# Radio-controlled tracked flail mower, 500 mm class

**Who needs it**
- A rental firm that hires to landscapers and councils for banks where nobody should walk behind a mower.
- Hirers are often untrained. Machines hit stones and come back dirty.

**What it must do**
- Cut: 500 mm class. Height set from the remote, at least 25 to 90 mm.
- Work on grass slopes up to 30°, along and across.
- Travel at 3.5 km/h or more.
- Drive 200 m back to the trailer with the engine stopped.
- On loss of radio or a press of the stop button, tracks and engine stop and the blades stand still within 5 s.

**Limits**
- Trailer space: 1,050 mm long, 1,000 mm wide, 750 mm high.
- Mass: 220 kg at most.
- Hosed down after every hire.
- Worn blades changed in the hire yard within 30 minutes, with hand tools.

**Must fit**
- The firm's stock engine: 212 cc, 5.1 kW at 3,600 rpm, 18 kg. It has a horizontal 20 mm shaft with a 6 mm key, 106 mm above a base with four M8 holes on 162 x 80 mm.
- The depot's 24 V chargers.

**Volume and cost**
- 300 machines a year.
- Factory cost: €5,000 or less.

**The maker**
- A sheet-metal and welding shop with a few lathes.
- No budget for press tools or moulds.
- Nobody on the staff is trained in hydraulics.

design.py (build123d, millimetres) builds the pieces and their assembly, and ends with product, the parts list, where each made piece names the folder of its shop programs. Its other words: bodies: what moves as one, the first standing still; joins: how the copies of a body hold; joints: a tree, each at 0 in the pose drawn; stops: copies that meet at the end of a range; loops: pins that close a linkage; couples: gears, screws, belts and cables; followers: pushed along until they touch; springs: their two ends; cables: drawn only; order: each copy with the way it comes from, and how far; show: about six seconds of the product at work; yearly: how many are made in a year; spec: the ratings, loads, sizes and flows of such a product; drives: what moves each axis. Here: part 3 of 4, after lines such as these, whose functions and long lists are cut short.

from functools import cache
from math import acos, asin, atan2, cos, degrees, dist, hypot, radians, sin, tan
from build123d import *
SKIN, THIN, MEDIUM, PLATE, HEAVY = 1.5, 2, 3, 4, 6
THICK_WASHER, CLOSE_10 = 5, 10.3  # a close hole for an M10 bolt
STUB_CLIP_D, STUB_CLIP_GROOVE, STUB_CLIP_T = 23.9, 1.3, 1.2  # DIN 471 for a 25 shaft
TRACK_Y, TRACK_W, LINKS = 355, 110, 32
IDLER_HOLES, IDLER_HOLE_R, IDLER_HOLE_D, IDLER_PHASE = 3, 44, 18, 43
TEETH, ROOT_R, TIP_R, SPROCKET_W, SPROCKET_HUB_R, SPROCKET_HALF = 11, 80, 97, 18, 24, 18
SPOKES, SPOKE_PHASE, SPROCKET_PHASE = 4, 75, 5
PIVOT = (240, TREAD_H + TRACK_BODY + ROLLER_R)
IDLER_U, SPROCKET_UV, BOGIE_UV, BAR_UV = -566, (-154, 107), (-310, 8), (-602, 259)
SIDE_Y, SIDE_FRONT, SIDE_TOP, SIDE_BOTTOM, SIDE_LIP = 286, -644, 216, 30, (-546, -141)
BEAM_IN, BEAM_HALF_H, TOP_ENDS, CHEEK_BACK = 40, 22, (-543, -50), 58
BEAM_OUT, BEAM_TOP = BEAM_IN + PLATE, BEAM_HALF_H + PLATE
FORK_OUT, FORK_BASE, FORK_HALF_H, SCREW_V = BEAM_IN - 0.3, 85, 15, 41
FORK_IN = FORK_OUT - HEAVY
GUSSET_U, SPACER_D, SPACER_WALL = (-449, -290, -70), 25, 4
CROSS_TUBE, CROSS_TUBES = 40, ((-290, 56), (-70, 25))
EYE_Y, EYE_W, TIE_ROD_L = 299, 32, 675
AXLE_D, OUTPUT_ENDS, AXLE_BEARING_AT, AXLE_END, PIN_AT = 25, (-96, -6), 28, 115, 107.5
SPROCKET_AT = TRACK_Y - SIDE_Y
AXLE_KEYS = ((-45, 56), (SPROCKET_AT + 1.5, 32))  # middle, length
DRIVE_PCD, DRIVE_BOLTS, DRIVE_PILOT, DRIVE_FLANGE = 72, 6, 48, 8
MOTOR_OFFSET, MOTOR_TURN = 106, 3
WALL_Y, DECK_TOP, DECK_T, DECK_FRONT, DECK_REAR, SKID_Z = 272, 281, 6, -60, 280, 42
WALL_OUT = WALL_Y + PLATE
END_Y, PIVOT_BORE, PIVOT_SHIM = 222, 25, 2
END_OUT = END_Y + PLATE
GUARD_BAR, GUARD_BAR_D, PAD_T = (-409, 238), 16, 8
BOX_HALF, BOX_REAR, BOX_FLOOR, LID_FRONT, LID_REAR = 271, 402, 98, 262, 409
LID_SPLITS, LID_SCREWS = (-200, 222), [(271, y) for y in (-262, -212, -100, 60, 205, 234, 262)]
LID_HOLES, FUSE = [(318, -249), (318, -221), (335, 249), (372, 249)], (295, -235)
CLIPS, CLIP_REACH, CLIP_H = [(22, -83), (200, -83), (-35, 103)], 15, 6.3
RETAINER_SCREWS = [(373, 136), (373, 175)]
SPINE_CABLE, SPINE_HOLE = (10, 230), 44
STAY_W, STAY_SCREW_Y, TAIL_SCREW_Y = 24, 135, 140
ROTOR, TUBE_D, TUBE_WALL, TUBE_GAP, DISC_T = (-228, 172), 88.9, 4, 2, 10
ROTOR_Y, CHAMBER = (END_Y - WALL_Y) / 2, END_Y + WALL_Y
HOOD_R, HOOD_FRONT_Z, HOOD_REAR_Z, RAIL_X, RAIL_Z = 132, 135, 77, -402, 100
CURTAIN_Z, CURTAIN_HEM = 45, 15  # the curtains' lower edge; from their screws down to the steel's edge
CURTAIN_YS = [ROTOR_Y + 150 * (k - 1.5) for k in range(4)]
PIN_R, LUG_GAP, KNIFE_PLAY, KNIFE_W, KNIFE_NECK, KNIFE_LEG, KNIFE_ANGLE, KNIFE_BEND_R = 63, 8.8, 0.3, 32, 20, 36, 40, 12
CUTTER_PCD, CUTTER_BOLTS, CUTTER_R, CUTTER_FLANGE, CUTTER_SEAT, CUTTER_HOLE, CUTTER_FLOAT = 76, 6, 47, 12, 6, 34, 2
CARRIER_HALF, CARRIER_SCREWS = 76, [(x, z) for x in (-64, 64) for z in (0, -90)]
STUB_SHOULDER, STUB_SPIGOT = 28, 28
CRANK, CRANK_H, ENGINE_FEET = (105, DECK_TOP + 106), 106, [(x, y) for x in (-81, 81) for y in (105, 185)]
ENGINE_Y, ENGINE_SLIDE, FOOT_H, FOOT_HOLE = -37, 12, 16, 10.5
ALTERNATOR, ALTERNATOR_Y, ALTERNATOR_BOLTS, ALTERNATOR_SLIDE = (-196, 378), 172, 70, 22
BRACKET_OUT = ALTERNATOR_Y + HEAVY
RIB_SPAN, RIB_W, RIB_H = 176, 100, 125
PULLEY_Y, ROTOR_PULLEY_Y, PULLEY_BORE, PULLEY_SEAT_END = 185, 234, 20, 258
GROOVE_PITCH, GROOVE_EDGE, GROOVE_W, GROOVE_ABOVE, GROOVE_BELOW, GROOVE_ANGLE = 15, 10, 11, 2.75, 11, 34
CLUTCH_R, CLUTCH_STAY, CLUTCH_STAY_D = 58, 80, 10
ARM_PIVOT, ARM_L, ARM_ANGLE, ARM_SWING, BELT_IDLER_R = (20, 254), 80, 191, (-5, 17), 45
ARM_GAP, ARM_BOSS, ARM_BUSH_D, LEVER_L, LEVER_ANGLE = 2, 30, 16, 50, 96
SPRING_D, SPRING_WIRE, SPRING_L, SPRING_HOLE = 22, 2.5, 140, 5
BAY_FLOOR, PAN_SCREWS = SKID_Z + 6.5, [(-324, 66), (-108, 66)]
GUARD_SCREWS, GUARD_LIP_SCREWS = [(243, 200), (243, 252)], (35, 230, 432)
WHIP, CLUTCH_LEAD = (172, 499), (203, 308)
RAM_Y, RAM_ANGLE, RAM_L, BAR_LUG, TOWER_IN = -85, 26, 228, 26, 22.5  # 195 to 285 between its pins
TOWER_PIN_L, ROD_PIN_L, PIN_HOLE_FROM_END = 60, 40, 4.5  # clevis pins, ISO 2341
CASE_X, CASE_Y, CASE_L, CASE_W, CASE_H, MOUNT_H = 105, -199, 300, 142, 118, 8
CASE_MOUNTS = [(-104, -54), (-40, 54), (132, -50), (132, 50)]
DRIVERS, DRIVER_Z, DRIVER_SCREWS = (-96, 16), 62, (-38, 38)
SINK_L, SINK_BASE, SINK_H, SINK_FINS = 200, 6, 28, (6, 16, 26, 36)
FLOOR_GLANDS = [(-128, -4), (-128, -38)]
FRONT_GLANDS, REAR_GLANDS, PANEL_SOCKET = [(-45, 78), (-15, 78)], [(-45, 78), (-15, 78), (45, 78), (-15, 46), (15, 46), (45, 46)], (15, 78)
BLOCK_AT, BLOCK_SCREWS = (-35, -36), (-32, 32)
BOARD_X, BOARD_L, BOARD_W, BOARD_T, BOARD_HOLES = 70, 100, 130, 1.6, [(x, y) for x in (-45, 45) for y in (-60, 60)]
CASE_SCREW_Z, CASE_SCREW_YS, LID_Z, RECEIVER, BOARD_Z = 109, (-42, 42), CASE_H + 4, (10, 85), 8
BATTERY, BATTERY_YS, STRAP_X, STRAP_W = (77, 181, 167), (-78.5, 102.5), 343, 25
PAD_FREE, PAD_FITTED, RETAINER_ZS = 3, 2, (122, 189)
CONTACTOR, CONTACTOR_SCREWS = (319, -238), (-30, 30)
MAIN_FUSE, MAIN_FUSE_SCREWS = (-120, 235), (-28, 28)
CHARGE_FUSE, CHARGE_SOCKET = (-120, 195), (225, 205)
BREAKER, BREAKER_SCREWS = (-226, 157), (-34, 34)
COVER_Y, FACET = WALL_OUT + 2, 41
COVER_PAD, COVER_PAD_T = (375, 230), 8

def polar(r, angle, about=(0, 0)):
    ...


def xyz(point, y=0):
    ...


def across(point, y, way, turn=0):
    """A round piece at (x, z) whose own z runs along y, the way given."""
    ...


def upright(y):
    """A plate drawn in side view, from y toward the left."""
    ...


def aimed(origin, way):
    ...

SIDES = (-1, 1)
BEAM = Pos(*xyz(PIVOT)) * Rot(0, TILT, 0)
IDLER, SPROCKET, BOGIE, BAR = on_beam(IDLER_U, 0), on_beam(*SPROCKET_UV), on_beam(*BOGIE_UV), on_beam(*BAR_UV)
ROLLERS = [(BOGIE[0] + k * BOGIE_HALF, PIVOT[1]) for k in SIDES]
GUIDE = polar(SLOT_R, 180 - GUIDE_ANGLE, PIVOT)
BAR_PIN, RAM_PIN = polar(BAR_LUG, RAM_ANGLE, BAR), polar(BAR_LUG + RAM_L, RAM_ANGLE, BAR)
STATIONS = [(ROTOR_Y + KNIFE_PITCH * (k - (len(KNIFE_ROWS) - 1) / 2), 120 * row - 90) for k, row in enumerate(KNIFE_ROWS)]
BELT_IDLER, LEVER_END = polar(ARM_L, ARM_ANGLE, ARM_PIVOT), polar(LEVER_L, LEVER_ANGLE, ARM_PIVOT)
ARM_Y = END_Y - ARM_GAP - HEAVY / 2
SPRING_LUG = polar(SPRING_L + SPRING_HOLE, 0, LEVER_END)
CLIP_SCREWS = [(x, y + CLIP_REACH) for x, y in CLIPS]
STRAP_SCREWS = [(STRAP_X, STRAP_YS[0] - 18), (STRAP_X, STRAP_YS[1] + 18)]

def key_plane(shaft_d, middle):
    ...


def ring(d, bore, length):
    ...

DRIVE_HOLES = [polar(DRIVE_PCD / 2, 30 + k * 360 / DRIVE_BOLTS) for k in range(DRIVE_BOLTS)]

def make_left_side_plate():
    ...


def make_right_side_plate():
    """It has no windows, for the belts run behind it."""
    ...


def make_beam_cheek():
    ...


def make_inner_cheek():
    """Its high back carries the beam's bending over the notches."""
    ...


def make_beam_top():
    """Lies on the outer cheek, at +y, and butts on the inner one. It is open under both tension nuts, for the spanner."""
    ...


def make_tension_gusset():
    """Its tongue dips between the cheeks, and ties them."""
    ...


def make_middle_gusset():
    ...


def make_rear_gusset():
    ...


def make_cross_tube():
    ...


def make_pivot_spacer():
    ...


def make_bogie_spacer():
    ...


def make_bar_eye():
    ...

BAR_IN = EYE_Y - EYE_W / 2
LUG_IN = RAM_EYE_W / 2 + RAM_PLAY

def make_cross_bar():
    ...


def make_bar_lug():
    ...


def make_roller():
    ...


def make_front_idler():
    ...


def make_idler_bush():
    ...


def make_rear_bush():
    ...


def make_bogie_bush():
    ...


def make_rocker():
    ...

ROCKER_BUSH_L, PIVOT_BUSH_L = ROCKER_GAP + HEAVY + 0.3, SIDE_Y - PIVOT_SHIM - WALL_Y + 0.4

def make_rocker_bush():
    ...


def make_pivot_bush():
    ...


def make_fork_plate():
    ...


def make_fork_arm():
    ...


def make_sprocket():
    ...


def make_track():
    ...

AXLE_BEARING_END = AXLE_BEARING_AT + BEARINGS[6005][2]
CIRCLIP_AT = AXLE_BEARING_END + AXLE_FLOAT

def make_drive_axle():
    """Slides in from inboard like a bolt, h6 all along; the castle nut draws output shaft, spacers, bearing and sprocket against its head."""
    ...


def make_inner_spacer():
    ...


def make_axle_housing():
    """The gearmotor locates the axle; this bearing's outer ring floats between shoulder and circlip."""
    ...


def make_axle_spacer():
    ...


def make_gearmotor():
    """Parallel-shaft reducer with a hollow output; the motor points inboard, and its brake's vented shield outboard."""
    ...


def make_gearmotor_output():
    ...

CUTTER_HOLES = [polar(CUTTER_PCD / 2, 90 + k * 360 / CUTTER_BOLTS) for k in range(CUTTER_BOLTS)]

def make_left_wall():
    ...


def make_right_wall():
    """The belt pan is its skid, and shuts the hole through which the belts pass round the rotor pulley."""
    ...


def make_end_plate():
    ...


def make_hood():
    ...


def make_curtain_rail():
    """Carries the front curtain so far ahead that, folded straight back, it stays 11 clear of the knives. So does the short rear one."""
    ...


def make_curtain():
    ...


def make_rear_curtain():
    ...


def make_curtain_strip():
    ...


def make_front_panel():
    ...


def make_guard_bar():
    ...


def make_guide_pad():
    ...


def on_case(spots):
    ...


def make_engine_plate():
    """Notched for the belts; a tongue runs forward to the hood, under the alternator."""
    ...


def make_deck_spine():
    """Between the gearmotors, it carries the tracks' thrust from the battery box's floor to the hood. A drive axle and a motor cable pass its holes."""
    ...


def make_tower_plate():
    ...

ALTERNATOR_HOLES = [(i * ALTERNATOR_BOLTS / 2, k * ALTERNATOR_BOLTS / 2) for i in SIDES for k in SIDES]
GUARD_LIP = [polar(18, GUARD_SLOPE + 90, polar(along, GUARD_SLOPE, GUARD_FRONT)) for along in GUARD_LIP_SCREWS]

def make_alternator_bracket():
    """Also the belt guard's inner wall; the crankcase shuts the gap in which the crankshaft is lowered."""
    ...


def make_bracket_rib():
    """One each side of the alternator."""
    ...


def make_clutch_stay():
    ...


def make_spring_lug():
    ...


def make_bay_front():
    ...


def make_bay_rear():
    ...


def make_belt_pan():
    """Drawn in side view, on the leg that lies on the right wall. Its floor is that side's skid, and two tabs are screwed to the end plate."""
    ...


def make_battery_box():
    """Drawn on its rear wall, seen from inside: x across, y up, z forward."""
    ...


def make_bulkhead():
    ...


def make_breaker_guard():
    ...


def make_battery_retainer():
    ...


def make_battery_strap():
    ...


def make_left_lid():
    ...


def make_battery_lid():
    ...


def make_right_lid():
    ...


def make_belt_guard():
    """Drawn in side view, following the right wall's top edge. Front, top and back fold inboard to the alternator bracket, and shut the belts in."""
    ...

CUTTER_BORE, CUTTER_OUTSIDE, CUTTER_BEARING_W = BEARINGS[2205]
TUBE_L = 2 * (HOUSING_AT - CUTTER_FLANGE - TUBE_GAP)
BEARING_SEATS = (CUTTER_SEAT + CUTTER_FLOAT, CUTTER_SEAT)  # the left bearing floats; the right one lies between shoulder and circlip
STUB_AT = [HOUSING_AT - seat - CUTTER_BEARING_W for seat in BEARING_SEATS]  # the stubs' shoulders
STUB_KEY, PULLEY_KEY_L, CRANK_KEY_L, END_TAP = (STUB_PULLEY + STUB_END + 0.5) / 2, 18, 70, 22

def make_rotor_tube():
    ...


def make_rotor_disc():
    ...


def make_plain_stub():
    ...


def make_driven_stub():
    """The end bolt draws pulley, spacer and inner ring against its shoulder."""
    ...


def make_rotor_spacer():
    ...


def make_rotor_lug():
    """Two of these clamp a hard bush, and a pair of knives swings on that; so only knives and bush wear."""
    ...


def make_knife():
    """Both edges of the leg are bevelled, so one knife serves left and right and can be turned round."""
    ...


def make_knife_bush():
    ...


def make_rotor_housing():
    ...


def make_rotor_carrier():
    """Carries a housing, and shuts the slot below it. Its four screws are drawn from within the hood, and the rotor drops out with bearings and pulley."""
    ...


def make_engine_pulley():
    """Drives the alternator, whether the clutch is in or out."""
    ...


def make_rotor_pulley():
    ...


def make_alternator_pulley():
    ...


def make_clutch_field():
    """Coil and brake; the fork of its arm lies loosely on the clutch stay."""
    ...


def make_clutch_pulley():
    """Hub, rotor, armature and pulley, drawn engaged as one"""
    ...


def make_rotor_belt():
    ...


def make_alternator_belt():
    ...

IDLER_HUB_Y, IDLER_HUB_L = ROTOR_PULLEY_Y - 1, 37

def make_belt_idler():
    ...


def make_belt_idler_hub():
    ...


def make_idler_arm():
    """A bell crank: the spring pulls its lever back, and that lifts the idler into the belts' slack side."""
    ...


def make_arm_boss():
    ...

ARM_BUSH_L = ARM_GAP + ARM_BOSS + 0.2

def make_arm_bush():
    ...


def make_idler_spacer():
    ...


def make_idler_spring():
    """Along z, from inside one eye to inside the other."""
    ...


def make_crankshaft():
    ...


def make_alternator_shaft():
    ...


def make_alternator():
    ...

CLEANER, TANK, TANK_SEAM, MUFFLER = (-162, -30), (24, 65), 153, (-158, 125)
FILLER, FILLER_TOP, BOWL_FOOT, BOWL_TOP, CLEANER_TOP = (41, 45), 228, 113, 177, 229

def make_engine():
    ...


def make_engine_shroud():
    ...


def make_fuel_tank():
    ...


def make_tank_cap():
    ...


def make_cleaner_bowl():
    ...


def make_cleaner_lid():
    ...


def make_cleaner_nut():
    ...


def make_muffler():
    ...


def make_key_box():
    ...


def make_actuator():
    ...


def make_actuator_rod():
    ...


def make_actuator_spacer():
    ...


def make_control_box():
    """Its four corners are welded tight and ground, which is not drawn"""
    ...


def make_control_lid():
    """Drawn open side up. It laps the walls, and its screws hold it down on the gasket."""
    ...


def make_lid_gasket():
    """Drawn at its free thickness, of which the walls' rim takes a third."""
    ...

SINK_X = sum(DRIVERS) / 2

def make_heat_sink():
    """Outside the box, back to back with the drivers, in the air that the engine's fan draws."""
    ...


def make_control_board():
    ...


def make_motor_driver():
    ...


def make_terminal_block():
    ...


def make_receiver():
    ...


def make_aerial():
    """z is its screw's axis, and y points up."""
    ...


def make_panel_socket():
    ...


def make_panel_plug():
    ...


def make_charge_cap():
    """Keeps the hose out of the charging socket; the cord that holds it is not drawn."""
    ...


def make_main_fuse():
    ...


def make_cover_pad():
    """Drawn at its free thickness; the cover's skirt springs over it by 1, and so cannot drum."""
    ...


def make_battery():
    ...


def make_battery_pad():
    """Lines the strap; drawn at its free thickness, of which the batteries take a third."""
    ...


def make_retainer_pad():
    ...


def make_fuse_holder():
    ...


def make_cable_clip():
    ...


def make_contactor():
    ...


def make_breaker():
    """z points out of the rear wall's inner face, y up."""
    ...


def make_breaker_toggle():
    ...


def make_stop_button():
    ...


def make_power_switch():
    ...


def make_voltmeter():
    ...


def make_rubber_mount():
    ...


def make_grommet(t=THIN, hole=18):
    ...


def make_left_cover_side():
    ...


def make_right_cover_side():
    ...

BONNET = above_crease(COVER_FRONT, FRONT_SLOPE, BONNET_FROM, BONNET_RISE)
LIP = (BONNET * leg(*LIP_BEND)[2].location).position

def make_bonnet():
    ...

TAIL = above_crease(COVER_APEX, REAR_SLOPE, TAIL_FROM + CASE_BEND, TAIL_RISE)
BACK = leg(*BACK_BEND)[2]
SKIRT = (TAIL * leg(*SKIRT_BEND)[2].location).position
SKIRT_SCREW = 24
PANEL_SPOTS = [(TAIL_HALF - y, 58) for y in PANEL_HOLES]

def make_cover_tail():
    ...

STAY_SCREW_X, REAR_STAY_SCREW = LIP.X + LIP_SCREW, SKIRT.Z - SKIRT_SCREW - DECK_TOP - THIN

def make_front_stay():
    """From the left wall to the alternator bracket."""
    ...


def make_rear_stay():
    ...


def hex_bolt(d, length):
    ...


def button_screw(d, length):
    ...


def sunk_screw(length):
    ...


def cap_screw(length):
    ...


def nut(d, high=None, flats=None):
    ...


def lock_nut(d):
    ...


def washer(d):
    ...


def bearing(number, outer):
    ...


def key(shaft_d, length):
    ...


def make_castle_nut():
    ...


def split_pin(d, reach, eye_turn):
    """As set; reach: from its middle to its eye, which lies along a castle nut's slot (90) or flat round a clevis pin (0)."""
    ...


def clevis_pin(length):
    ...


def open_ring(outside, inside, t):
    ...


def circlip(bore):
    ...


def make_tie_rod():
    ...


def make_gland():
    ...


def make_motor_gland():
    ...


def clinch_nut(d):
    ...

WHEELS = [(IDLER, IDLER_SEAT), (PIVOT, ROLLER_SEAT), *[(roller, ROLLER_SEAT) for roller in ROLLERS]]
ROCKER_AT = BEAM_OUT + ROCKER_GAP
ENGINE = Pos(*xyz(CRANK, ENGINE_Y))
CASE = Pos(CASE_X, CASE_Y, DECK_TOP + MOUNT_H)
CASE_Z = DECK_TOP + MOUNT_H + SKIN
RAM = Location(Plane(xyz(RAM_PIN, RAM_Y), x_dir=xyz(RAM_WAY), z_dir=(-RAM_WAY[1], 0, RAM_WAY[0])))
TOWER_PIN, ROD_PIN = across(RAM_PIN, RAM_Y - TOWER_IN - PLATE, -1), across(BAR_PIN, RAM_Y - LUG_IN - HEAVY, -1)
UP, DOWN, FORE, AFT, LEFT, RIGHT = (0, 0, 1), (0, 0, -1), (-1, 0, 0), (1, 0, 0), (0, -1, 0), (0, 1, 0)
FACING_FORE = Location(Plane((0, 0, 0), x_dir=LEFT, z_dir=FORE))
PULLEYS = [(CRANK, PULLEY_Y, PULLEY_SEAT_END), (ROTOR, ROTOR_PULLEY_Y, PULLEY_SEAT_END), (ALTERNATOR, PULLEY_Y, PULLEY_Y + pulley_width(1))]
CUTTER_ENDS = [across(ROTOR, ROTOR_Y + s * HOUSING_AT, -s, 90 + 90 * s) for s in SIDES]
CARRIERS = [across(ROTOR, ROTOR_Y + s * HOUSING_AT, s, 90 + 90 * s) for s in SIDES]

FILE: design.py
CURTAINS = [(RAIL_X, RAIL_Z + CURTAIN_HEM), (ROTOR[0] + HOOD_R + MEDIUM, HOOD_REAR_Z + CURTAIN_HEM)]
RIBS = [(ALTERNATOR[0] - RIB_SPAN / 2, ROTOR[1] + ((HOOD_R + MEDIUM) ** 2 - (ALTERNATOR[0] - RIB_SPAN / 2 - ROTOR[0]) ** 2) ** 0.5), (ALTERNATOR[0] + RIB_SPAN / 2 + HEAVY, DECK_TOP)]
SPRING_ENDS = [xyz(polar(along, 0, LEVER_END), ARM_Y) for along in (SPRING_HOLE / 2, SPRING_HOLE / 2 + SPRING_L)]
MOTOR_GLANDS = [CASE * aimed((x, y, 0), DOWN) for x, y in FLOOR_GLANDS]
GLANDS = [CASE * aimed((way * CASE_L / 2, *spot), (way, 0, 0)) for way, row in zip(SIDES, (FRONT_GLANDS, REAR_GLANDS)) for spot in row]
SOCKET = CASE * aimed((CASE_L / 2, *PANEL_SOCKET), AFT)
CASE_SCREWS = [CASE * aimed((way * CASE_L / 2, y, CASE_SCREW_Z), (way, 0, 0)) for way in SIDES for y in CASE_SCREW_YS]
BLOCK = CASE * Pos(*BLOCK_AT, SKIN)
DRIVERS_AT = [CASE * Location(Plane((x, CASE_W / 2 - SKIN, DRIVER_Z), x_dir=AFT, z_dir=LEFT)) for x in DRIVERS]
RECEIVER_AT = CASE * Location(Plane((RECEIVER[0], SKIN - CASE_W / 2, RECEIVER[1]), x_dir=AFT, z_dir=RIGHT))
MAIN_FUSE_AT = Location(Plane((BOX_REAR - THIN, *MAIN_FUSE), x_dir=RIGHT, z_dir=AFT))
CHARGE_FUSE_AT = Location(Plane((BOX_REAR - THIN, *CHARGE_FUSE), x_dir=RIGHT, z_dir=AFT))
CHARGE_AT = aimed((BOX_REAR, *CHARGE_SOCKET), AFT)
BREAKER_AT = Location(Plane((BOX_REAR - THIN, *BREAKER), x_dir=RIGHT, z_dir=AFT))
PANEL = [TAIL * BACK.location * Pos(*spot, SKIN) for spot in PANEL_SPOTS]
STAY_NUTS = [((STAY_SCREW_X, s * STAY_SCREW_Y, LIP.Z - PLATE), DOWN) for s in SIDES] + [((SKIRT.X - PLATE, s * TAIL_SCREW_Y, SKIRT.Z - SKIRT_SCREW), FORE) for s in SIDES]
FLIP = Rot(180, 0, 0)


def on_axle(point, side, out, way=1, turn=0):
    """On a wheel's axle, so far outboard of the track's middle; its own z points outboard (1) or inboard (-1)."""
    return across(point, side * (TRACK_Y + out), side * way, turn)


def on_drive(side, out, turn=SPROCKET_PHASE):
    return across(SPROCKET, side * (SIDE_Y + out), side, turn)


def on_screw(side, u, way=1):
    return BEAM * Location(Plane((u, side * TRACK_Y, SCREW_V), x_dir=UP, z_dir=(way, 0, 0)))


def gusset_at(side, u):
    return BEAM * Location(Plane((u + HEAVY * (side < 0), side * (SIDE_Y + PLATE), 0), x_dir=(0, side, 0), z_dir=(side, 0, 0)))


def on_pin(station, out, way):
    y, angle = station
    return across(polar(PIN_R, angle, ROTOR), y + out, way, angle)


def head_side(station):
    """A knife's bolt is drawn out toward the rotor's middle, so that no wall is in its way."""
    return 1 if station[0] < ROTOR_Y else -1


def on_curtain(end, out, y=ROTOR_Y, way=1):
    """So far outside the steel that carries the front (-1) or rear (1) curtain."""
    x, z = CURTAINS[end > 0]
    return Location(Plane((x + end * out, y, z), x_dir=(0, end * way, 0), z_dir=(end * way, 0, 0)))


if __name__ == "__main__":
    cheek, beam_top, tension_gusset, middle_gusset, rear_gusset = make_beam_cheek(), make_beam_top(), make_tension_gusset(), make_middle_gusset(), make_rear_gusset()
    cross_tube, pivot_spacer, bogie_spacer, bar_eye, track = make_cross_tube(), make_pivot_spacer(), make_bogie_spacer(), make_bar_eye(), make_track()
    roller, idler, idler_bush, rear_bush, bogie_bush = make_roller(), make_front_idler(), make_idler_bush(), make_rear_bush(), make_bogie_bush()
    rocker, rocker_bush, pivot_bush, fork_plate, fork_arm, sprocket = make_rocker(), make_rocker_bush(), make_pivot_bush(), make_fork_plate(), make_fork_arm(), make_sprocket()
    gearmotor, output, axle, axle_housing, axle_spacer = make_gearmotor(), make_gearmotor_output(), make_drive_axle(), make_axle_housing(), make_axle_spacer()
    axle_clip, castle_nut, guide_pad, tower = circlip(47), make_castle_nut(), make_guide_pad(), make_tower_plate()
    carrier, curtain_strip, disc, lug, knife, knife_bush = make_rotor_carrier(), make_curtain_strip(), make_rotor_disc(), make_rotor_lug(), make_knife(), make_knife_bush()
    rotor_housing, rotor_belt, battery, driver = make_rotor_housing(), make_rotor_belt(), make_battery(), make_motor_driver()
    mount, gland, grommet, rear_stay = make_rubber_mount(), make_gland(), make_grommet(), make_rear_stay()
    motor_gland, inner_spacer, thick_washer, wide_washer, standoff = make_motor_gland(), make_inner_spacer(), ring(35, 17, THICK_WASHER), ring(28, 8.4, 3), ring(4.2, 3, BOARD_Z)
    inner_cheek, bar_lug, ram_spacer, cable_clip = make_inner_cheek(), make_bar_lug(), make_actuator_spacer(), make_cable_clip()
    rib, housing_screw, pivot_shim, cover_pad = make_bracket_rib(), sunk_screw(16), ring(38, 17, PIVOT_SHIM), make_cover_pad()
    fork_u, rocker_out = IDLER_U + FORK_BASE, BEAM_OUT + ROCKER_BUSH_L

    assembly = Compound(children=[
        BEAM * upright(-SIDE_Y) * make_left_side_plate(),  # Left side plate-1
        BEAM * upright(SIDE_Y) * make_right_side_plate(),  # Right side plate-1
        *[BEAM * across(spot, -SIDE_Y, 1) * cross_tube for spot in CROSS_TUBES],  # Cross tube
        *[BEAM * upright(s * (TRACK_Y + BEAM_IN + PLATE / 2) + PLATE / 2) * cheek for s in SIDES],  # Beam cheek
        *[BEAM * upright(s * (TRACK_Y - BEAM_IN - PLATE / 2) + PLATE / 2) * inner_cheek for s in SIDES],  # Inner cheek
        *[BEAM * Pos(0, s * TRACK_Y, BEAM_HALF_H + PLATE / 2) * Rot(90 - 90 * s, 0, 0) * beam_top for s in SIDES],  # Beam top
        *[on_axle(BOGIE, s, -BEAM_IN) * bogie_spacer for s in SIDES],  # Bogie spacer
        *[across(PIVOT, s * (SIDE_Y + PLATE), s) * pivot_spacer for s in SIDES],  # Pivot spacer
        *[gusset_at(s, GUSSET_U[0]) * tension_gusset for s in SIDES],  # Tension gusset
        *[gusset_at(s, GUSSET_U[1]) * middle_gusset for s in SIDES],  # Middle gusset
        *[gusset_at(s, GUSSET_U[2]) * rear_gusset for s in SIDES],  # Rear gusset
        *[BEAM * across(BAR_UV, s * EYE_Y, -1) * bar_eye for s in SIDES],  # Bar eye
        *[upright(s * TRACK_Y) * track for s in SIDES],  # Track
        *[across(IDLER, s * TRACK_Y, -1, IDLER_PHASE) * idler for s in SIDES],  # Front idler
        *[on_axle(p, s, 0) * roller for s in SIDES for p, _ in WHEELS[1:]],  # Roller
        *[on_axle(p, s, k * seat, k) * bearing(6005, True) for s in SIDES for p, seat in WHEELS for k in SIDES],  # Wheel bearing outer
        *[on_axle(p, s, k * seat, k) * bearing(6005, False) for s in SIDES for p, seat in WHEELS for k in SIDES],  # Wheel bearing inner
        *[on_axle(IDLER, s, 0, k) * idler_bush for s in SIDES for k in SIDES],  # Idler bush
        *[on_axle(PIVOT, s, 0, k) * rear_bush for s in SIDES for k in SIDES],  # Rear bush
        *[on_axle(p, s, 0, k) * bogie_bush for s in SIDES for p in ROLLERS for k in SIDES],  # Bogie bush
        *[on_axle(BOGIE, s, k * BEAM_OUT, k) * rocker_bush for s in SIDES for k in SIDES],  # Rocker bush
        *[across(BOGIE, s * (TRACK_Y + k * (ROCKER_AT + HEAVY / 2)) + HEAVY / 2, -1) * rocker for s in SIDES for k in SIDES],  # Rocker
        *[on_axle(BOGIE, s, -rocker_out - 3, -1) * hex_bolt(16, 130) for s in SIDES],  # Bogie bolt
        *[on_axle(BOGIE, s, k * rocker_out, k) * washer(16) for s in SIDES for k in SIDES],  # Bogie washer
        *[on_axle(BOGIE, s, rocker_out + 3, 1, 20) * lock_nut(16) for s in SIDES],  # Bogie nut
        *[on_axle(p, s, -ROCKER_AT - HEAVY, -1) * hex_bolt(16, 130) for s in SIDES for p in ROLLERS],  # Roller bolt
        *[on_axle(p, s, ROCKER_AT + HEAVY, 1, 30) * lock_nut(16) for s in SIDES for p in ROLLERS],  # Roller nut
        *[BEAM * Pos(fork_u, s * TRACK_Y, 0) * FACING_FORE * fork_plate for s in SIDES],  # Fork plate
        *[BEAM * across((IDLER_U, 0), s * (TRACK_Y + k * (FORK_IN + HEAVY / 2)) + HEAVY / 2, -1) * fork_arm for s in SIDES for k in SIDES],  # Fork arm
        *[on_screw(s, fork_u - HEAVY, -1) * hex_bolt(12, 75) for s in SIDES],  # Tension screw
        *[on_screw(s, fork_u) * nut(12, 6) for s in SIDES],  # Fork nut
        *[on_screw(s, GUSSET_U[0], -1) * nut(12, 6) for s in SIDES],  # Tension nut
        *[on_screw(s, GUSSET_U[0] + HEAVY) * nut(12) for s in SIDES],  # Jam nut
        *[on_axle(IDLER, s, -BEAM_OUT - 3, -1) * hex_bolt(16, 120) for s in SIDES],  # Idler bolt
        *[on_axle(IDLER, s, k * BEAM_OUT, k) * washer(16) for s in SIDES for k in SIDES],  # Idler washer
        *[on_axle(IDLER, s, BEAM_OUT + 3) * lock_nut(16) for s in SIDES],  # Idler nut
        *[on_axle(PIVOT, s, BEAM_OUT, 1, 30) * hex_bolt(16, 160) for s in SIDES],  # Pivot bolt
        *[across(PIVOT, s * SIDE_Y, -s) * pivot_shim for s in SIDES],  # Pivot shim
        *[across(PIVOT, s * (SIDE_Y - PIVOT_SHIM), -s) * pivot_bush for s in SIDES],  # Pivot bush
        *[across(PIVOT, s * (SIDE_Y - PIVOT_SHIM - PIVOT_BUSH_L), -s) * thick_washer for s in SIDES],  # Pivot washer
        *[across(PIVOT, s * (SIDE_Y - PIVOT_SHIM - PIVOT_BUSH_L - THICK_WASHER), -s) * lock_nut(16) for s in SIDES],  # Pivot nut
        *[on_drive(s, 0, MOTOR_TURN) * gearmotor for s in SIDES],  # Gearmotor
        *[on_drive(s, 0) * output for s in SIDES],  # Gearmotor output
        *[on_drive(s, 0, MOTOR_TURN) * axle_housing for s in SIDES],  # Axle housing
        *[on_drive(s, PLATE + DRIVE_FLANGE, MOTOR_TURN) * Pos(*p) * cap_screw(25) for s in SIDES for p in DRIVE_HOLES],  # Drive screw
        *[on_drive(s, AXLE_BEARING_AT) * bearing(6005, True) for s in SIDES],  # Axle bearing outer
        *[on_drive(s, AXLE_BEARING_AT) * bearing(6005, False) for s in SIDES],  # Axle bearing inner
        *[on_drive(s, CIRCLIP_AT) * axle_clip for s in SIDES],  # Circlip
        *[on_drive(s, 0) * axle for s in SIDES],  # Drive axle
        *[on_drive(s, 0) * key_plane(AXLE_D, AXLE_KEYS[0][0]).location * key(AXLE_D, AXLE_KEYS[0][1]) for s in SIDES],  # Gearmotor key
        *[on_drive(s, 0) * key_plane(AXLE_D, AXLE_KEYS[1][0]).location * key(AXLE_D, AXLE_KEYS[1][1]) for s in SIDES],  # Sprocket key
        *[on_drive(s, OUTPUT_ENDS[1]) * inner_spacer for s in SIDES],  # Inner spacer
        *[on_drive(s, AXLE_BEARING_END) * axle_spacer for s in SIDES],  # Axle spacer
        *[on_drive(s, SPROCKET_AT) * sprocket for s in SIDES],  # Sprocket
        *[on_drive(s, SPROCKET_AT + SPROCKET_HALF) * thick_washer for s in SIDES],  # Sprocket washer
        *[on_drive(s, SPROCKET_AT + SPROCKET_HALF + THICK_WASHER) * castle_nut for s in SIDES],  # Castle nut
        *[on_drive(s, PIN_AT) * Rot(90 * s, 0, 0) * split_pin(4, 11, 90) for s in SIDES],  # Split pin
        across(BAR, -TIE_ROD_L / 2, -1) * make_tie_rod(),  # Tie rod-1
        across(BAR, -BAR_IN, 1) * make_cross_bar(),  # Cross bar-1
        *[across(BAR, RAM_Y + k * (LUG_IN + HEAVY / 2), -1, RAM_ANGLE) * bar_lug for k in SIDES],  # Bar lug
        ROD_PIN * clevis_pin(ROD_PIN_L),  # Rod pin-1
        *[across(BAR, s * (EYE_Y + EYE_W / 2), s) * thick_washer for s in SIDES],  # Eye washer
        *[across(BAR, s * (EYE_Y + EYE_W / 2 + THICK_WASHER), s, 15) * nut(16) for s in SIDES],  # Eye nut
        upright(-WALL_Y) * make_left_wall(),  # Left wall-1
        upright(WALL_OUT) * make_right_wall(),  # Right wall-1
        upright(END_OUT) * make_end_plate(),  # End plate-1
        across(ROTOR, END_Y, -1) * make_hood(),  # Hood-1
        upright(END_Y) * make_curtain_rail(),  # Curtain rail-1
        upright(WALL_Y) * make_bay_front(),  # Bay front-1
        upright(WALL_Y) * make_bay_rear(),  # Bay rear-1
        upright(HEAVY / 2) * make_deck_spine(),  # Deck spine-1
        upright(WALL_Y) * make_front_panel(),  # Front panel-1
        Pos(0, 0, DECK_TOP - DECK_T) * make_engine_plate(),  # Engine plate-1
        *[upright(RAM_Y + k * (TOWER_IN + PLATE / 2) + PLATE / 2) * tower for k in SIDES],  # Tower plate
        upright(BRACKET_OUT) * make_alternator_bracket(),  # Alternator bracket-1
        *[Pos(*xyz(foot, ALTERNATOR_Y)) * FACING_FORE * rib for foot in RIBS],  # Bracket rib
        across(polar(CLUTCH_STAY, 180, CRANK), ALTERNATOR_Y, 1) * make_clutch_stay(),  # Clutch stay-1

        across(SPRING_LUG, ARM_Y, -1) * make_spring_lug(),  # Spring lug-1
        Pos(STAY_SCREW_X, 0, 0) * make_front_stay(),  # Front stay-1
        Pos(DECK_REAR, 0, 0) * FACING_FORE * make_bulkhead(),  # Bulkhead-1
        Pos(BOX_REAR, 0, 0) * FACING_FORE * make_battery_box(),  # Battery box-1
        Pos(BOX_REAR, 0, 0) * Plane.YZ.location * make_breaker_guard(),  # Breaker guard-1
        across(GUARD_BAR, 0, 1) * make_guard_bar(),  # Guard bar-1
        *[across(GUARD_BAR, s * WALL_OUT, s) * hex_bolt(8, 20) for s in SIDES],  # Guard bar bolt
        *[across(GUIDE, s * WALL_OUT, s) * guide_pad for s in SIDES],  # Guide pad
        *[across(GUIDE, s * (WALL_OUT + PAD_T), s) * cap_screw(25) for s in SIDES],  # Guide screw
        *[across(GUIDE, s * WALL_Y, -s, 30) * lock_nut(8) for s in SIDES],  # Guide nut
        on_curtain(-1, 0) * make_curtain(),  # Curtain-1
        on_curtain(1, 0) * make_rear_curtain(),  # Rear curtain-1
        *[on_curtain(end, PLATE) * curtain_strip for end in SIDES],  # Curtain strip
        *[on_curtain(end, PLATE + MEDIUM, y) * button_screw(6, 20) for end in SIDES for y in CURTAIN_YS],  # Curtain screw
        *[on_curtain(end, -MEDIUM, y, -1) * lock_nut(6) for end in SIDES for y in CURTAIN_YS],  # Curtain nut
        across(ROTOR, ROTOR_Y - TUBE_L / 2, 1) * make_rotor_tube(),  # Rotor tube-1
        *[across(ROTOR, ROTOR_Y + s * (at - STUB_SHOULDER), -s) * disc for s, at in zip(SIDES, STUB_AT)],  # Rotor disc
        across(ROTOR, ROTOR_Y - STUB_AT[0], -1) * make_plain_stub(),  # Plain stub-1
        across(ROTOR, ROTOR_Y + STUB_AT[1], 1) * make_driven_stub(),  # Driven stub-1
        *[across(ROTOR, y + k * LUG_GAP / 2, k, angle) * lug for y, angle in STATIONS for k in SIDES],  # Rotor lug
        *[on_pin(station, -LUG_GAP / 2, 1) * knife_bush for station in STATIONS],  # Knife bush
        *[on_pin(station, k * KNIFE_PLAY / 2, k) * knife for station in STATIONS for k in SIDES],  # Knife
        *[on_pin(station, k * (LUG_GAP / 2 + PLATE), k) * hex_bolt(10, 30) for station in STATIONS for k in [head_side(station)]],  # Knife bolt
        *[on_pin(station, k * (LUG_GAP / 2 + PLATE), k) * lock_nut(10) for station in STATIONS for k in [-head_side(station)]],  # Knife nut
        *[end * rotor_housing for end in CUTTER_ENDS],  # Rotor housing
        *[end * Pos(0, 0, seat) * bearing(2205, True) for end, seat in zip(CUTTER_ENDS, BEARING_SEATS)],  # Rotor bearing outer
        *[end * Pos(0, 0, seat) * bearing(2205, False) for end, seat in zip(CUTTER_ENDS, BEARING_SEATS)],  # Rotor bearing inner
        CUTTER_ENDS[1] * Pos(0, 0, CUTTER_SEAT + CUTTER_BEARING_W) * circlip(CUTTER_OUTSIDE),  # Rotor circlip-1
        CUTTER_ENDS[1] * Pos(0, 0, CUTTER_SEAT) * FLIP * make_rotor_spacer(),  # Rotor spacer-1
        CUTTER_ENDS[0] * Pos(0, 0, BEARING_SEATS[0]) * FLIP * open_ring(30, STUB_CLIP_D, STUB_CLIP_T),  # Stub circlip-1
        *[place * carrier for place in CARRIERS],  # Rotor carrier
        *[place * Pos(*p, HEAVY) * housing_screw for place in CARRIERS for p in CUTTER_HOLES],  # Housing screw
        *[place * Pos(*p, -PLATE) * FLIP * button_screw(8, 10) for place in CARRIERS for p in CARRIER_SCREWS],  # Carrier screw
        ENGINE * make_engine(),  # Engine-1
        ENGINE * make_engine_shroud(),  # Engine shroud-1
        ENGINE * make_fuel_tank(),  # Fuel tank-1
        ENGINE * Pos(*FILLER, FILLER_TOP) * make_tank_cap(),  # Tank cap-1
        ENGINE * make_cleaner_bowl(),  # Cleaner bowl-1
        ENGINE * make_cleaner_lid(),  # Cleaner lid-1
        ENGINE * Pos(*CLEANER, CLEANER_TOP) * make_cleaner_nut(),  # Cleaner knob-1
        ENGINE * make_muffler(),  # Muffler-1
        ENGINE * make_key_box(),  # Key box-1
        across(CRANK, PULLEY_Y, 1) * make_crankshaft(),  # Crankshaft-1
        *[ENGINE * Pos(*p, -CRANK_H - DECK_T) * FLIP * washer(8) for p in ENGINE_FEET],  # Engine washer
        *[ENGINE * Pos(*p, -CRANK_H - DECK_T - 1.6) * FLIP * hex_bolt(8, 40) for p in ENGINE_FEET],  # Engine bolt
        *[ENGINE * Pos(*p, FOOT_H - CRANK_H) * washer(8) for p in ENGINE_FEET],  # Foot washer
        *[ENGINE * Pos(*p, FOOT_H - CRANK_H + 1.6) * Rot(0, 0, 30) * lock_nut(8) for p in ENGINE_FEET],  # Engine nut
        across(ALTERNATOR, ALTERNATOR_Y, 1) * make_alternator(),  # Alternator-1
        across(ALTERNATOR, PULLEY_Y, 1) * make_alternator_shaft(),  # Alternator shaft-1
        *[across(ALTERNATOR, BRACKET_OUT, 1) * Pos(*p) * washer(8) for p in ALTERNATOR_HOLES],  # Alternator washer
        *[across(ALTERNATOR, BRACKET_OUT + 1.6, 1) * Pos(*p) * hex_bolt(8, 20) for p in ALTERNATOR_HOLES],  # Alternator bolt
        across(*PULLEYS[0][:2], 1) * make_engine_pulley(),  # Engine pulley-1
        across(CRANK, ROTOR_PULLEY_Y, 1) * make_clutch_field(),  # Clutch field-1
        across(CRANK, ROTOR_PULLEY_Y, 1) * make_clutch_pulley(),  # Clutch pulley-1
        across(CLUTCH_LEAD, BRACKET_OUT, -1) * make_grommet(HEAVY),  # Bracket grommet-1
        across(SPINE_CABLE, HEAVY / 2, -1) * make_grommet(HEAVY, SPINE_HOLE),  # Spine grommet-1
        across(*PULLEYS[1][:2], 1) * make_rotor_pulley(),  # Rotor pulley-1
        across(*PULLEYS[2][:2], 1) * make_alternator_pulley(),  # Alternator pulley-1
        across(CRANK, (PULLEY_Y + PULLEY_SEAT_END) / 2, 1) * key_plane(PULLEY_BORE, 0).location * key(PULLEY_BORE, CRANK_KEY_L),  # Crank key-1
        *[across(p, (start + end) / 2, 1) * key_plane(PULLEY_BORE, 0).location * key(PULLEY_BORE, PULLEY_KEY_L) for p, start, end in PULLEYS[1:]],  # Pulley key
        *[across(p, end, 1) * wide_washer for p, _, end in PULLEYS],  # Pulley washer
        *[across(p, end + 3, 1) * hex_bolt(8, 20) for p, _, end in PULLEYS],  # Pulley bolt
        across(ARM_PIVOT, ARM_Y, -1) * make_idler_arm(),  # Idler arm-1
        across(ARM_PIVOT, END_Y - ARM_GAP, -1) * make_arm_boss(),  # Arm boss-1
        across(ARM_PIVOT, END_Y, -1) * make_arm_bush(),  # Arm bush-1
        across(ARM_PIVOT, END_Y - ARM_BUSH_L, -1) * washer(10),  # Arm washer-1
        across(ARM_PIVOT, END_Y - ARM_BUSH_L - 2, -1) * hex_bolt(10, 55),  # Arm bolt-1
        across(ARM_PIVOT, END_OUT, 1) * lock_nut(10),  # Arm nut-1
        Location(Plane(SPRING_ENDS[0], x_dir=RIGHT, z_dir=AFT)) * make_idler_spring(),  # Idler spring-1
        across(BELT_IDLER, END_Y - ARM_GAP, 1) * make_idler_spacer(),  # Idler spacer-1
        across(BELT_IDLER, IDLER_HUB_Y, 1) * make_belt_idler_hub(),  # Belt idler hub-1
        across(BELT_IDLER, IDLER_HUB_Y, 1) * make_belt_idler(),  # Belt idler-1
        across(BELT_IDLER, ARM_Y - HEAVY / 2, -1) * washer(10),  # Belt idler washer-1
        across(BELT_IDLER, ARM_Y - HEAVY / 2 - 2, -1) * hex_bolt(10, 40),  # Belt idler bolt-1
        *[upright(ROTOR_PULLEY_Y + GROOVE_EDGE + k * GROOVE_PITCH) * rotor_belt for k in (0, 1)],  # Rotor belt
        upright(PULLEY_Y + GROOVE_EDGE) * make_alternator_belt(),  # Alternator belt-1
        upright(WALL_Y + THIN) * make_belt_guard(),  # Belt guard-1
        *[Pos(*p, DECK_TOP + THIN) * button_screw(6, 10) for p in GUARD_SCREWS],  # Belt guard screw
        *[across(p, BRACKET_OUT + THIN, 1) * button_screw(6, 8) for p in GUARD_LIP],  # Guard lip screw
        upright(WALL_OUT + MEDIUM) * make_belt_pan(),  # Belt pan-1
        *[across(p, END_OUT + MEDIUM, 1) * clinch_nut(6) for p in PAN_SCREWS],  # Pan nut
        *[across(p, END_Y, -1) * button_screw(6, 12) for p in PAN_SCREWS],  # Pan screw
        across(WHIP, BRACKET_OUT, 1, 180) * make_aerial(),  # Aerial-1
        across(WHIP, BRACKET_OUT + THIN, 1) * button_screw(6, 8),  # Aerial screw-1
        RAM * make_actuator(),  # Actuator-1
        RAM * make_actuator_rod(),  # Actuator rod-1
        *[across(RAM_PIN, RAM_Y + k * LUG_IN, k) * ram_spacer for k in SIDES],  # Actuator spacer
        TOWER_PIN * clevis_pin(TOWER_PIN_L),  # Tower pin-1
        *[pin * Pos(0, 0, PIN_HOLE_FROM_END - length) * Rot(-90, 0, 0) * split_pin(3.2, 5, 0) for pin, length in ((TOWER_PIN, TOWER_PIN_L), (ROD_PIN, ROD_PIN_L))],  # Clevis split pin
        *[Pos(DECK_REAR + BATTERY[0] / 2, y, BOX_FLOOR + THIN) * battery for y in BATTERY_YS],  # Battery
        Pos(STRAP_X, 0, BOX_FLOOR + THIN) * make_battery_strap(),  # Battery strap-1
        Pos(STRAP_X, 0, BOX_FLOOR + THIN + BATTERY[2] + PAD_FITTED) * make_battery_pad(),  # Battery pad-1
        Pos(DECK_REAR + BATTERY[0] + PAD_FITTED, 0, sum(RETAINER_ZS) / 2) * make_retainer_pad(),  # Retainer pad-1
        *[Pos(*p, BOX_FLOOR) * FLIP * button_screw(6, 14) for p in STRAP_SCREWS],  # Strap screw
        *[Pos(*p, BOX_FLOOR + 2 * THIN) * lock_nut(6) for p in STRAP_SCREWS],  # Strap nut
        Pos() * make_battery_retainer(),  # Battery retainer-1
        *[across(p, s * BOX_HALF, s) * washer(6) for s in SIDES for p in RETAINER_SCREWS],  # Retainer washer
        *[across(p, s * (BOX_HALF + 1.6), s) * button_screw(6, 12) for s in SIDES for p in RETAINER_SCREWS],  # Retainer screw
        *[across(p, s * (BOX_HALF - 2 * THIN), -s) * clinch_nut(6) for s in SIDES for p in RETAINER_SCREWS],  # Retainer nut
        Pos(*CONTACTOR, BOX_FLOOR + THIN) * make_contactor(),  # Contactor-1
        *[Pos(CONTACTOR[0] + k, CONTACTOR[1], BOX_FLOOR) * FLIP * button_screw(5, 10) for k in CONTACTOR_SCREWS],  # Contactor screw
        BREAKER_AT * make_breaker(),  # Breaker-1
        BREAKER_AT * make_breaker_toggle(),  # Breaker toggle-1
        *[BREAKER_AT * Pos(0, k, THIN) * button_screw(4, 8) for k in BREAKER_SCREWS],  # Breaker screw
        MAIN_FUSE_AT * make_main_fuse(),  # Main fuse-1
        *[MAIN_FUSE_AT * Pos(k, 0, THIN) * button_screw(4, 8) for k in MAIN_FUSE_SCREWS],  # Main fuse screw
        CHARGE_FUSE_AT * make_main_fuse(),  # Charge fuse-1
        *[CHARGE_FUSE_AT * Pos(k, 0, THIN) * button_screw(4, 8) for k in MAIN_FUSE_SCREWS],  # Charge fuse screw
        CHARGE_AT * make_panel_socket(),  # Charge socket-1
        CHARGE_AT * Pos(0, 0, -THIN) * FLIP * nut(16, 5, 20),  # Charge nut-1
        CHARGE_AT * make_charge_cap(),  # Charge cap-1
        *[across(COVER_PAD, s * BOX_HALF, s) * cover_pad for s in SIDES],  # Cover pad
        Pos(0, 0, DECK_TOP) * make_battery_lid(),  # Battery lid-1
        Pos(0, 0, DECK_TOP) * make_left_lid(),  # Left lid-1
        Pos(0, 0, DECK_TOP) * make_right_lid(),  # Right lid-1
        Pos(*FUSE, DECK_TOP + THIN) * make_fuse_holder(),  # Fuse holder-1
        Pos(*FUSE, DECK_TOP) * FLIP * nut(12, 3, 15),  # Fuse nut-1
        *[Pos(*p, DECK_TOP) * cable_clip for p in CLIPS],  # Cable clip
        *[Pos(*p, DECK_TOP + THIN) * button_screw(6, 10) for p in CLIP_SCREWS],  # Clip screw
        *[Pos(SKIRT.X, s * TAIL_SCREW_Y, DECK_TOP + THIN) * rear_stay for s in SIDES],  # Rear stay
        *[Pos(*p, DECK_TOP + THIN) * button_screw(6, 10) for p in LID_SCREWS],  # Lid screw
        *[Pos(*p, DECK_TOP) * grommet for p in LID_HOLES],  # Grommet
        *[Pos(*p, DECK_TOP) * mount for p in on_case(CASE_MOUNTS)],  # Rubber mount
        CASE * make_control_box(),  # Control box-1
        *[Pos(*p, CASE_Z) * lock_nut(6) for p in on_case(CASE_MOUNTS)],  # Mount nut
        *[place * motor_gland for place in MOTOR_GLANDS],  # Motor gland
        *[place * Pos(0, 0, -SKIN) * FLIP * nut(20, 5, 24) for place in MOTOR_GLANDS],  # Motor gland nut
        *[place * gland for place in GLANDS],  # Gland
        SOCKET * make_panel_socket(),  # Panel socket-1
        SOCKET * make_panel_plug(),  # Panel plug-1
        *[place * Pos(0, 0, -SKIN) * FLIP * nut(16, 5, 20) for place in (*GLANDS, SOCKET)],  # Gland nut
        *[place * Pos(0, 0, -SKIN) * FLIP * clinch_nut(5) for place in CASE_SCREWS],  # Clinch nut
        *[place * driver for place in DRIVERS_AT],  # Motor driver
        CASE * Location(Plane((SINK_X, CASE_W / 2, DRIVER_Z), x_dir=DOWN, z_dir=AFT)) * make_heat_sink(),  # Heat sink-1
        *[place * Pos(k, 0, -SKIN - SINK_BASE) * FLIP * button_screw(4, 16) for place in DRIVERS_AT for k in DRIVER_SCREWS],  # Driver screw
        BLOCK * make_terminal_block(),  # Terminal block-1
        *[BLOCK * Pos(x, 0, -SKIN) * FLIP * button_screw(4, 8) for x in BLOCK_SCREWS],  # Block screw
        *[CASE * Pos(BOARD_X + x, y) * standoff for x, y in BOARD_HOLES],  # Standoff
        CASE * Pos(BOARD_X, 0, BOARD_Z) * make_control_board(),  # Control board-1
        *[CASE * Pos(BOARD_X + x, y, BOARD_Z + BOARD_T) * button_screw(3, 6) for x, y in BOARD_HOLES],  # Board screw
        CASE * Pos(0, 0, LID_Z + SKIN) * FLIP * make_control_lid(),  # Control lid-1
        CASE * Pos(0, 0, LID_Z) * make_lid_gasket(),  # Lid gasket-1
        RECEIVER_AT * make_receiver(),  # Receiver-1
        *[place * Pos(0, 0, SKIN + 0.1) * button_screw(5, 8) for place in CASE_SCREWS],  # Control lid screw
        upright(-COVER_Y) * make_left_cover_side(),  # Left cover side-1
        upright(COVER_Y) * make_right_cover_side(),  # Right cover side-1
        BONNET * make_bonnet(),  # Bonnet-1
        TAIL * make_cover_tail(),  # Cover tail-1
        *[aimed(spot, way) * clinch_nut(6) for spot, way in STAY_NUTS],  # Stay nut
        *[Pos(STAY_SCREW_X, s * STAY_SCREW_Y, LIP.Z + SKIN) * button_screw(6, 10) for s in SIDES],  # Bonnet screw
        *[aimed((SKIRT.X + SKIN, s * TAIL_SCREW_Y, SKIRT.Z - SKIRT_SCREW), AFT) * button_screw(6, 10) for s in SIDES],  # Tail screw
        PANEL[0] * make_stop_button(),  # Stop button-1
        PANEL[1] * make_power_switch(),  # Power switch-1
        PANEL[2] * make_voltmeter(),  # Voltmeter-1
        *[place * Pos(0, 0, -SKIN) * FLIP * nut(22, 6, 27) for place in PANEL],  # Panel nut
    ])


# ---------------------------------------------------------------- product

BLACK, GREY, ZINC, GOLD = "#141415 paint", "#566368 paint", "zinc steel", "#c9b271 paint"
STEEL, SHEET_STEEL, FREE_STEEL, ALUMINIUM, BRONZE = "mild steel S235", "steel DC01", "free-cutting steel 11SMnPb30", "aluminium 6061-T6", "phosphor bronze"
BEARING_STEEL = "bearing steel 100Cr6"
THE_ENGINE = "petrol engine 212 cc 5.1 kW, horizontal shaft 20 x 73, recoil and 24 V electric start, low-oil switch"
THE_GEARMOTOR = "brushless gear motor 24 V 800 W 3000 rpm, 25:1, Hall sensors, spring-applied brake, 25 mm hollow shaft"
THE_ALTERNATOR = "permanent-magnet alternator 28 V 2000 W with rectifier, regulator and fuse"
THE_ACTUATOR = "linear actuator 24 V 1500 N, 90 mm stroke, 10 mm eyes, self-locking lead screw, limit switches"
THE_IDLER, THE_BREAKER = "flat belt idler 90 x 33 on sealed bearings, hub tapped M10", "DC circuit breaker 200 A, panel mount"
THE_CLUTCH = "electromagnetic blade clutch 24 V 48 W, 60 N m, with spring-applied brake 6 N m, keyed 20 mm bore, pulley 90 with two A grooves"
THE_PLUG = "panel socket M16 with its screw-locked plug, four poles, 24 V 16 A, IP67"
THE_CHARGE_SOCKET = "panel socket M16 with screw cap on a cord and a loose plug for the charger's lead, two recessed poles, 24 V 16 A, IP67"


def made(material, finish, *names):
    return {name: {"folder": name.lower().replace(" ", "_"), "material": material, "finish": finish} for name in names}


def bought(what, *names, **more):
    return {name: {"bought": what, **more} for name in names}


def tapped(d, pitch, spots, start, end, male=False):
    return [{"male": male, "d": d, "pitch": pitch, "from": [*spot, start], "to": [*spot, end]} for spot in spots]


def one(*names):
    return [f"{name}-1" for name in names]


def some(name, *numbers):
    return [f"{name}-{n}" for n in numbers]


def every(name, count):
    return some(name, *range(1, count + 1))


def nth(name, k, each=1):
    """The k-th set, from 0, of so many copies."""
    return some(name, *range(k * each + 1, (k + 1) * each + 1))


def put(copies, way=None, travel=0):
    return {"put": copies, **({"from": list(way), "travel": travel} if way else {})}


def lead(copies, *moves):
    """Moves (way, distance), from its place outward."""
    return {"put": copies, "path": [[v * far for v in way] for way, far in moves]}


def group(name, *steps):
    return {"group": name, "steps": list(steps)}


def back(way):
    return [-v for v in way]


def hinge(name, on, moves, point, y=0, **more):
    return {"name": name, "type": "hinge", "on": on, "moves": moves, "at": xyz(point, y), "axis": [0, 1, 0], **more}


def joined(how, copy, *others):
    return [[copy, other, how] for other in others]


pieces = {
    **made(STEEL, BLACK, "Left side plate", "Right side plate", "Cross tube", "Beam cheek", "Inner cheek", "Beam top", "Bogie spacer", "Pivot spacer", "Tension gusset", "Middle gusset", "Rear gusset", "Bar lug",
           "Left wall", "Right wall", "End plate", "Hood", "Front panel", "Engine plate", "Tower plate", "Alternator bracket", "Front stay", "Rear stay", "Bulkhead", "Battery box", "Breaker guard", "Battery lid",
           "Left lid", "Right lid", "Belt guard", "Guard bar", "Rotor tube", "Rotor disc", "Curtain rail", "Bay front", "Bay rear", "Belt pan", "Deck spine", "Bracket rib", "Clutch stay", "Spring lug"),
    **made("structural steel S355", BLACK, "Cross bar", "Plain stub", "Driven stub", "Rotor lug", "Rotor carrier"),
    **made(STEEL, ZINC, "Rocker", "Fork plate", "Fork arm", "Idler arm", "Arm boss", "Curtain strip", "Battery strap", "Battery retainer"),
    **made(SHEET_STEEL, GREY, "Left cover side", "Right cover side", "Bonnet", "Cover tail"),
    **made(SHEET_STEEL, BLACK, "Control box", "Control lid"),
    **made(FREE_STEEL, ZINC, "Idler bush", "Rear bush", "Bogie bush", "Axle spacer", "Inner spacer", "Actuator spacer", "Rotor housing", "Rotor spacer", "Idler spacer"),
    **made(BRONZE, "bronze", "Rocker bush", "Pivot bush", "Arm bush"),
    **made(ALUMINIUM, "aluminium", "Roller", "Engine pulley", "Rotor pulley", "Alternator pulley"),
    **made(ALUMINIUM, BLACK, "Axle housing"),
    **made("aluminium 6063-T6", "aluminium", "Heat sink"),
    **made("steel C45", ZINC, "Drive axle"),
    **made("case-hardening steel 16MnCr5", "blackened steel", "Knife bush"),
    **made("wear steel 450 HB", "blackened steel", "Knife"),
    **made("cast iron", "#2b2b2c paint", "Front idler"),
    **made("ductile iron", "#d4d4d2 paint", "Sprocket"),
    **made("acetal (POM)", "black plastic", "Guide pad"),
    **made("rubber NR", "black rubber", "Curtain", "Rear curtain"),
    **made("FR4", "green plastic", "Control board"),
    **bought("rubber track 110 x 50 x 32 links, steel cords and cores", "Track", material="rubber NR", finish="#333333 rubber", grams=7500),
    **bought("weld-on eye, 16 mm bore, 30 mm shank", "Bar eye", material=STEEL, finish=BLACK),
    **bought("BEARING 6005 2RS", "Wheel bearing outer", "Wheel bearing inner", "Axle bearing outer", "Axle bearing inner", material=BEARING_STEEL),
    **bought("self-aligning ball bearing 2205 2RS, 25 x 52 x 18, greased for life", "Rotor bearing outer", "Rotor bearing inner", material=BEARING_STEEL),
    **bought("ISO4017 M16x130", "Bogie bolt", "Roller bolt"),
    **bought("ISO4017 M16x120", "Idler bolt"),
    **bought("ISO4017 M16x160", "Pivot bolt", finish="blackened steel"),
    **bought("ISO7040 M16", "Bogie nut", "Roller nut", "Idler nut", "Pivot nut", finish=GOLD),
    **bought("ISO4032 M16", "Eye nut", finish=GOLD),
    **bought("ISO7089 M16", "Bogie washer", "Idler washer", finish=GOLD),
    **bought("hardened thick washer 17 x 35 x 5", "Eye washer", "Pivot washer", "Sprocket washer", material="steel C45", finish=GOLD),
    **bought("shim washers 17 x 38, a pack of 0 to 4 mm in steps of 0.2", "Pivot shim", material=STEEL, finish=ZINC),  # they take up what the welded deck and frame are off
    **bought(f"ROD M16x{TIE_ROD_L}", "Tie rod"),  # clamps the cross bar between the eyes
    **bought("ISO4017 M12x75", "Tension screw", finish="blackened steel"),
    **bought("ISO4035 M12", "Fork nut", "Tension nut", finish="blackened steel"),
    **bought("ISO4032 M12", "Jam nut", finish="blackened steel"),
    **bought("ISO4762 M8x25", "Drive screw", finish="blackened steel"),
    **bought("ISO4762 M8x25", "Guide screw"),
    **bought("ISO7040 M8", "Guide nut", "Engine nut"),
    **bought("ISO4017 M8x20", "Guard bar bolt", "Alternator bolt", "Pulley bolt", finish=GOLD),
    **bought("ISO4017 M8x40", "Engine bolt", finish=GOLD),
    **bought("ISO7089 M8", "Engine washer", "Foot washer", "Alternator washer"),
    **bought("wide washer 8.4 x 28 x 3", "Pulley washer", material=STEEL, finish=ZINC),
    **bought("ISO10642 M6x16", "Housing screw", finish=GOLD),
    **bought("ISO7380 M8x10", "Carrier screw"),
    **bought("ISO4017 M10x30", "Knife bolt"),
    **bought("ISO4017 M10x40", "Belt idler bolt"),
    **bought("ISO4017 M10x55", "Arm bolt"),
    **bought("ISO7040 M10", "Knife nut", "Arm nut"),
    **bought(f"clevis pin ISO 2341 B 10 x {TOWER_PIN_L}", "Tower pin", material="steel C45", finish=ZINC),
    **bought(f"clevis pin ISO 2341 B 10 x {ROD_PIN_L}", "Rod pin", material="steel C45", finish=ZINC),
    **bought("split pin ISO 1234 3.2 x 20", "Clevis split pin", material=STEEL, finish=ZINC, set=True),
    **bought("ISO7089 M10", "Belt idler washer", "Arm washer"),
    **bought("extension spring 2.5 x 22, 20 coils, 86 long when free, 2.7 N/mm", "Idler spring", material="spring steel", finish=ZINC, grams=50),
    **bought("ISO7380 M6x20", "Curtain screw"),
    **bought("ISO7380 M6x14", "Strap screw"),
    **bought("ISO7380 M6x12", "Retainer screw", "Pan screw", finish=ZINC),
    **bought("ISO7380 M6x8", "Guard lip screw", "Aerial screw"),
    **bought("ISO7380 M6x10", "Belt guard screw", "Lid screw", "Clip screw", "Bonnet screw", "Tail screw"),
    **bought("ISO7040 M6", "Curtain nut", "Strap nut", "Mount nut"),
    **bought("CLINCH M6", "Retainer nut", "Stay nut", "Pan nut"),
    **bought("ISO7089 M6", "Retainer washer", finish=ZINC),
    **bought("ISO7380 M5x10", "Contactor screw"),
    **bought("ISO7380 M5x8", "Control lid screw"),
    **bought("ISO7380 M4x8", "Breaker screw", "Main fuse screw", "Charge fuse screw", "Block screw"),
    **bought("ISO7380 M4x16", "Driver screw"),
    **bought("ISO7380 M3x6", "Board screw"),
    **bought("STANDOFF M3x8", "Standoff"),
    **bought("CLINCH M5", "Clinch nut"),
    **bought("GLAND M16", "Gland", finish="black plastic"),
    **bought("cable gland M20 x 1.5", "Motor gland", material="PA6", finish="black plastic", threads=tapped(20, 1.5, [(0, 0)], 0, -8, True)),
    **bought("gland lock nut M20 x 1.5", "Motor gland nut", material="PA6", finish="black plastic", threads=tapped(20, 1.5, [(0, 0)], 0, 5)),
    **bought("gland lock nut M16 x 1.5", "Gland nut", "Charge nut", material="PA6", finish="black plastic", threads=tapped(16, 1.5, [(0, 0)], 0, 5)),
    **bought("castle nut DIN 935 M16 x 1.5", "Castle nut", material="steel C45", finish=GOLD, threads=tapped(16, 1.5, [(0, 0)], 0, 13)),
    **bought("split pin ISO 1234 4 x 28", "Split pin", material=STEEL, finish=ZINC, set=True),
    **bought("circlip DIN 472 47 x 1.75", "Circlip", material="spring steel", finish="blackened steel", flexible=True),
    **bought("circlip DIN 472 52 x 2", "Rotor circlip", material="spring steel", finish="blackened steel", flexible=True),
    **bought("circlip DIN 471 25 x 1.2", "Stub circlip", material="spring steel", finish="blackened steel", flexible=True),
    **bought("parallel key DIN 6885 A 8 x 7 x 56", "Gearmotor key", material="steel C45"),
    **bought("parallel key DIN 6885 A 8 x 7 x 32", "Sprocket key", material="steel C45"),
    **bought("parallel key DIN 6885 A 6 x 6 x 18", "Pulley key", material="steel C45"),
    **bought("parallel key DIN 6885 A 6 x 6 x 70", "Crank key", material="steel C45"),
    **bought(THE_GEARMOTOR, "Gearmotor", material="aluminium A380", finish="#1e1e20 paint", grams=9400, threads=tapped(8, 1.25, DRIVE_HOLES, 0, -18)),
    **bought(THE_GEARMOTOR, "Gearmotor output", material="steel C45", grams=600),
    **bought(THE_ENGINE, "Engine", material="aluminium A380", finish="aluminium", grams=13100),
    **bought(THE_ENGINE, "Engine shroud", material=SHEET_STEEL, finish=BLACK, grams=1200),
    **bought(THE_ENGINE, "Fuel tank", material=SHEET_STEEL, finish=BLACK, grams=1300),
    **bought(THE_ENGINE, "Muffler", material=SHEET_STEEL, finish=BLACK, grams=1400),
    **bought(THE_ENGINE, "Tank cap", material="PA6", finish="black plastic", grams=40),
    **bought(THE_ENGINE, "Cleaner lid", "Key box", material="PP", finish="#262628 plastic", grams=200),
    **bought(THE_ENGINE, "Cleaner bowl", material="PP", finish="#d2d3d8 plastic", grams=250),
    **bought(THE_ENGINE, "Cleaner knob", material=STEEL, finish=ZINC, grams=20),
    **bought(THE_ENGINE, "Crankshaft", material="steel C45", grams=700, threads=tapped(8, 1.25, [(0, 0)], 72.5, 51)),
    **bought(THE_CLUTCH, "Clutch field", material=STEEL, finish=ZINC, grams=1100),
    **bought(THE_CLUTCH, "Clutch pulley", material=STEEL, finish=ZINC, grams=1900),
    **bought(THE_ALTERNATOR, "Alternator", material="aluminium A380", finish="aluminium", grams=4550, threads=tapped(8, 1.25, ALTERNATOR_HOLES, 0, -18)),
    **bought(THE_ALTERNATOR, "Alternator shaft", material="steel C45", grams=450, threads=tapped(8, 1.25, [(0, 0)], 19.5, -2)),
    **bought(THE_IDLER, "Belt idler", material=STEEL, finish=ZINC, grams=450),
    **bought(THE_IDLER, "Belt idler hub", material=STEEL, finish=ZINC, grams=130, threads=tapped(10, 1.5, [(0, 0)], 0, 24)),
    **bought("cogged V-belt AX 13 x 8, datum length 1120", "Rotor belt", material="rubber CR", finish="black rubber", grams=125),
    **bought("cogged V-belt AX 13 x 8, datum length 843", "Alternator belt", material="rubber CR", finish="black rubber", grams=100),
    **bought(THE_ACTUATOR, "Actuator", material="aluminium A380", finish="#202022 paint", grams=1500),
    **bought(THE_ACTUATOR, "Actuator rod", material="stainless steel 304", grams=350),
    **bought("sealed lead-acid battery 12 V 20 Ah", "Battery", material="ABS", finish="#1c1c1e plastic", grams=6000),
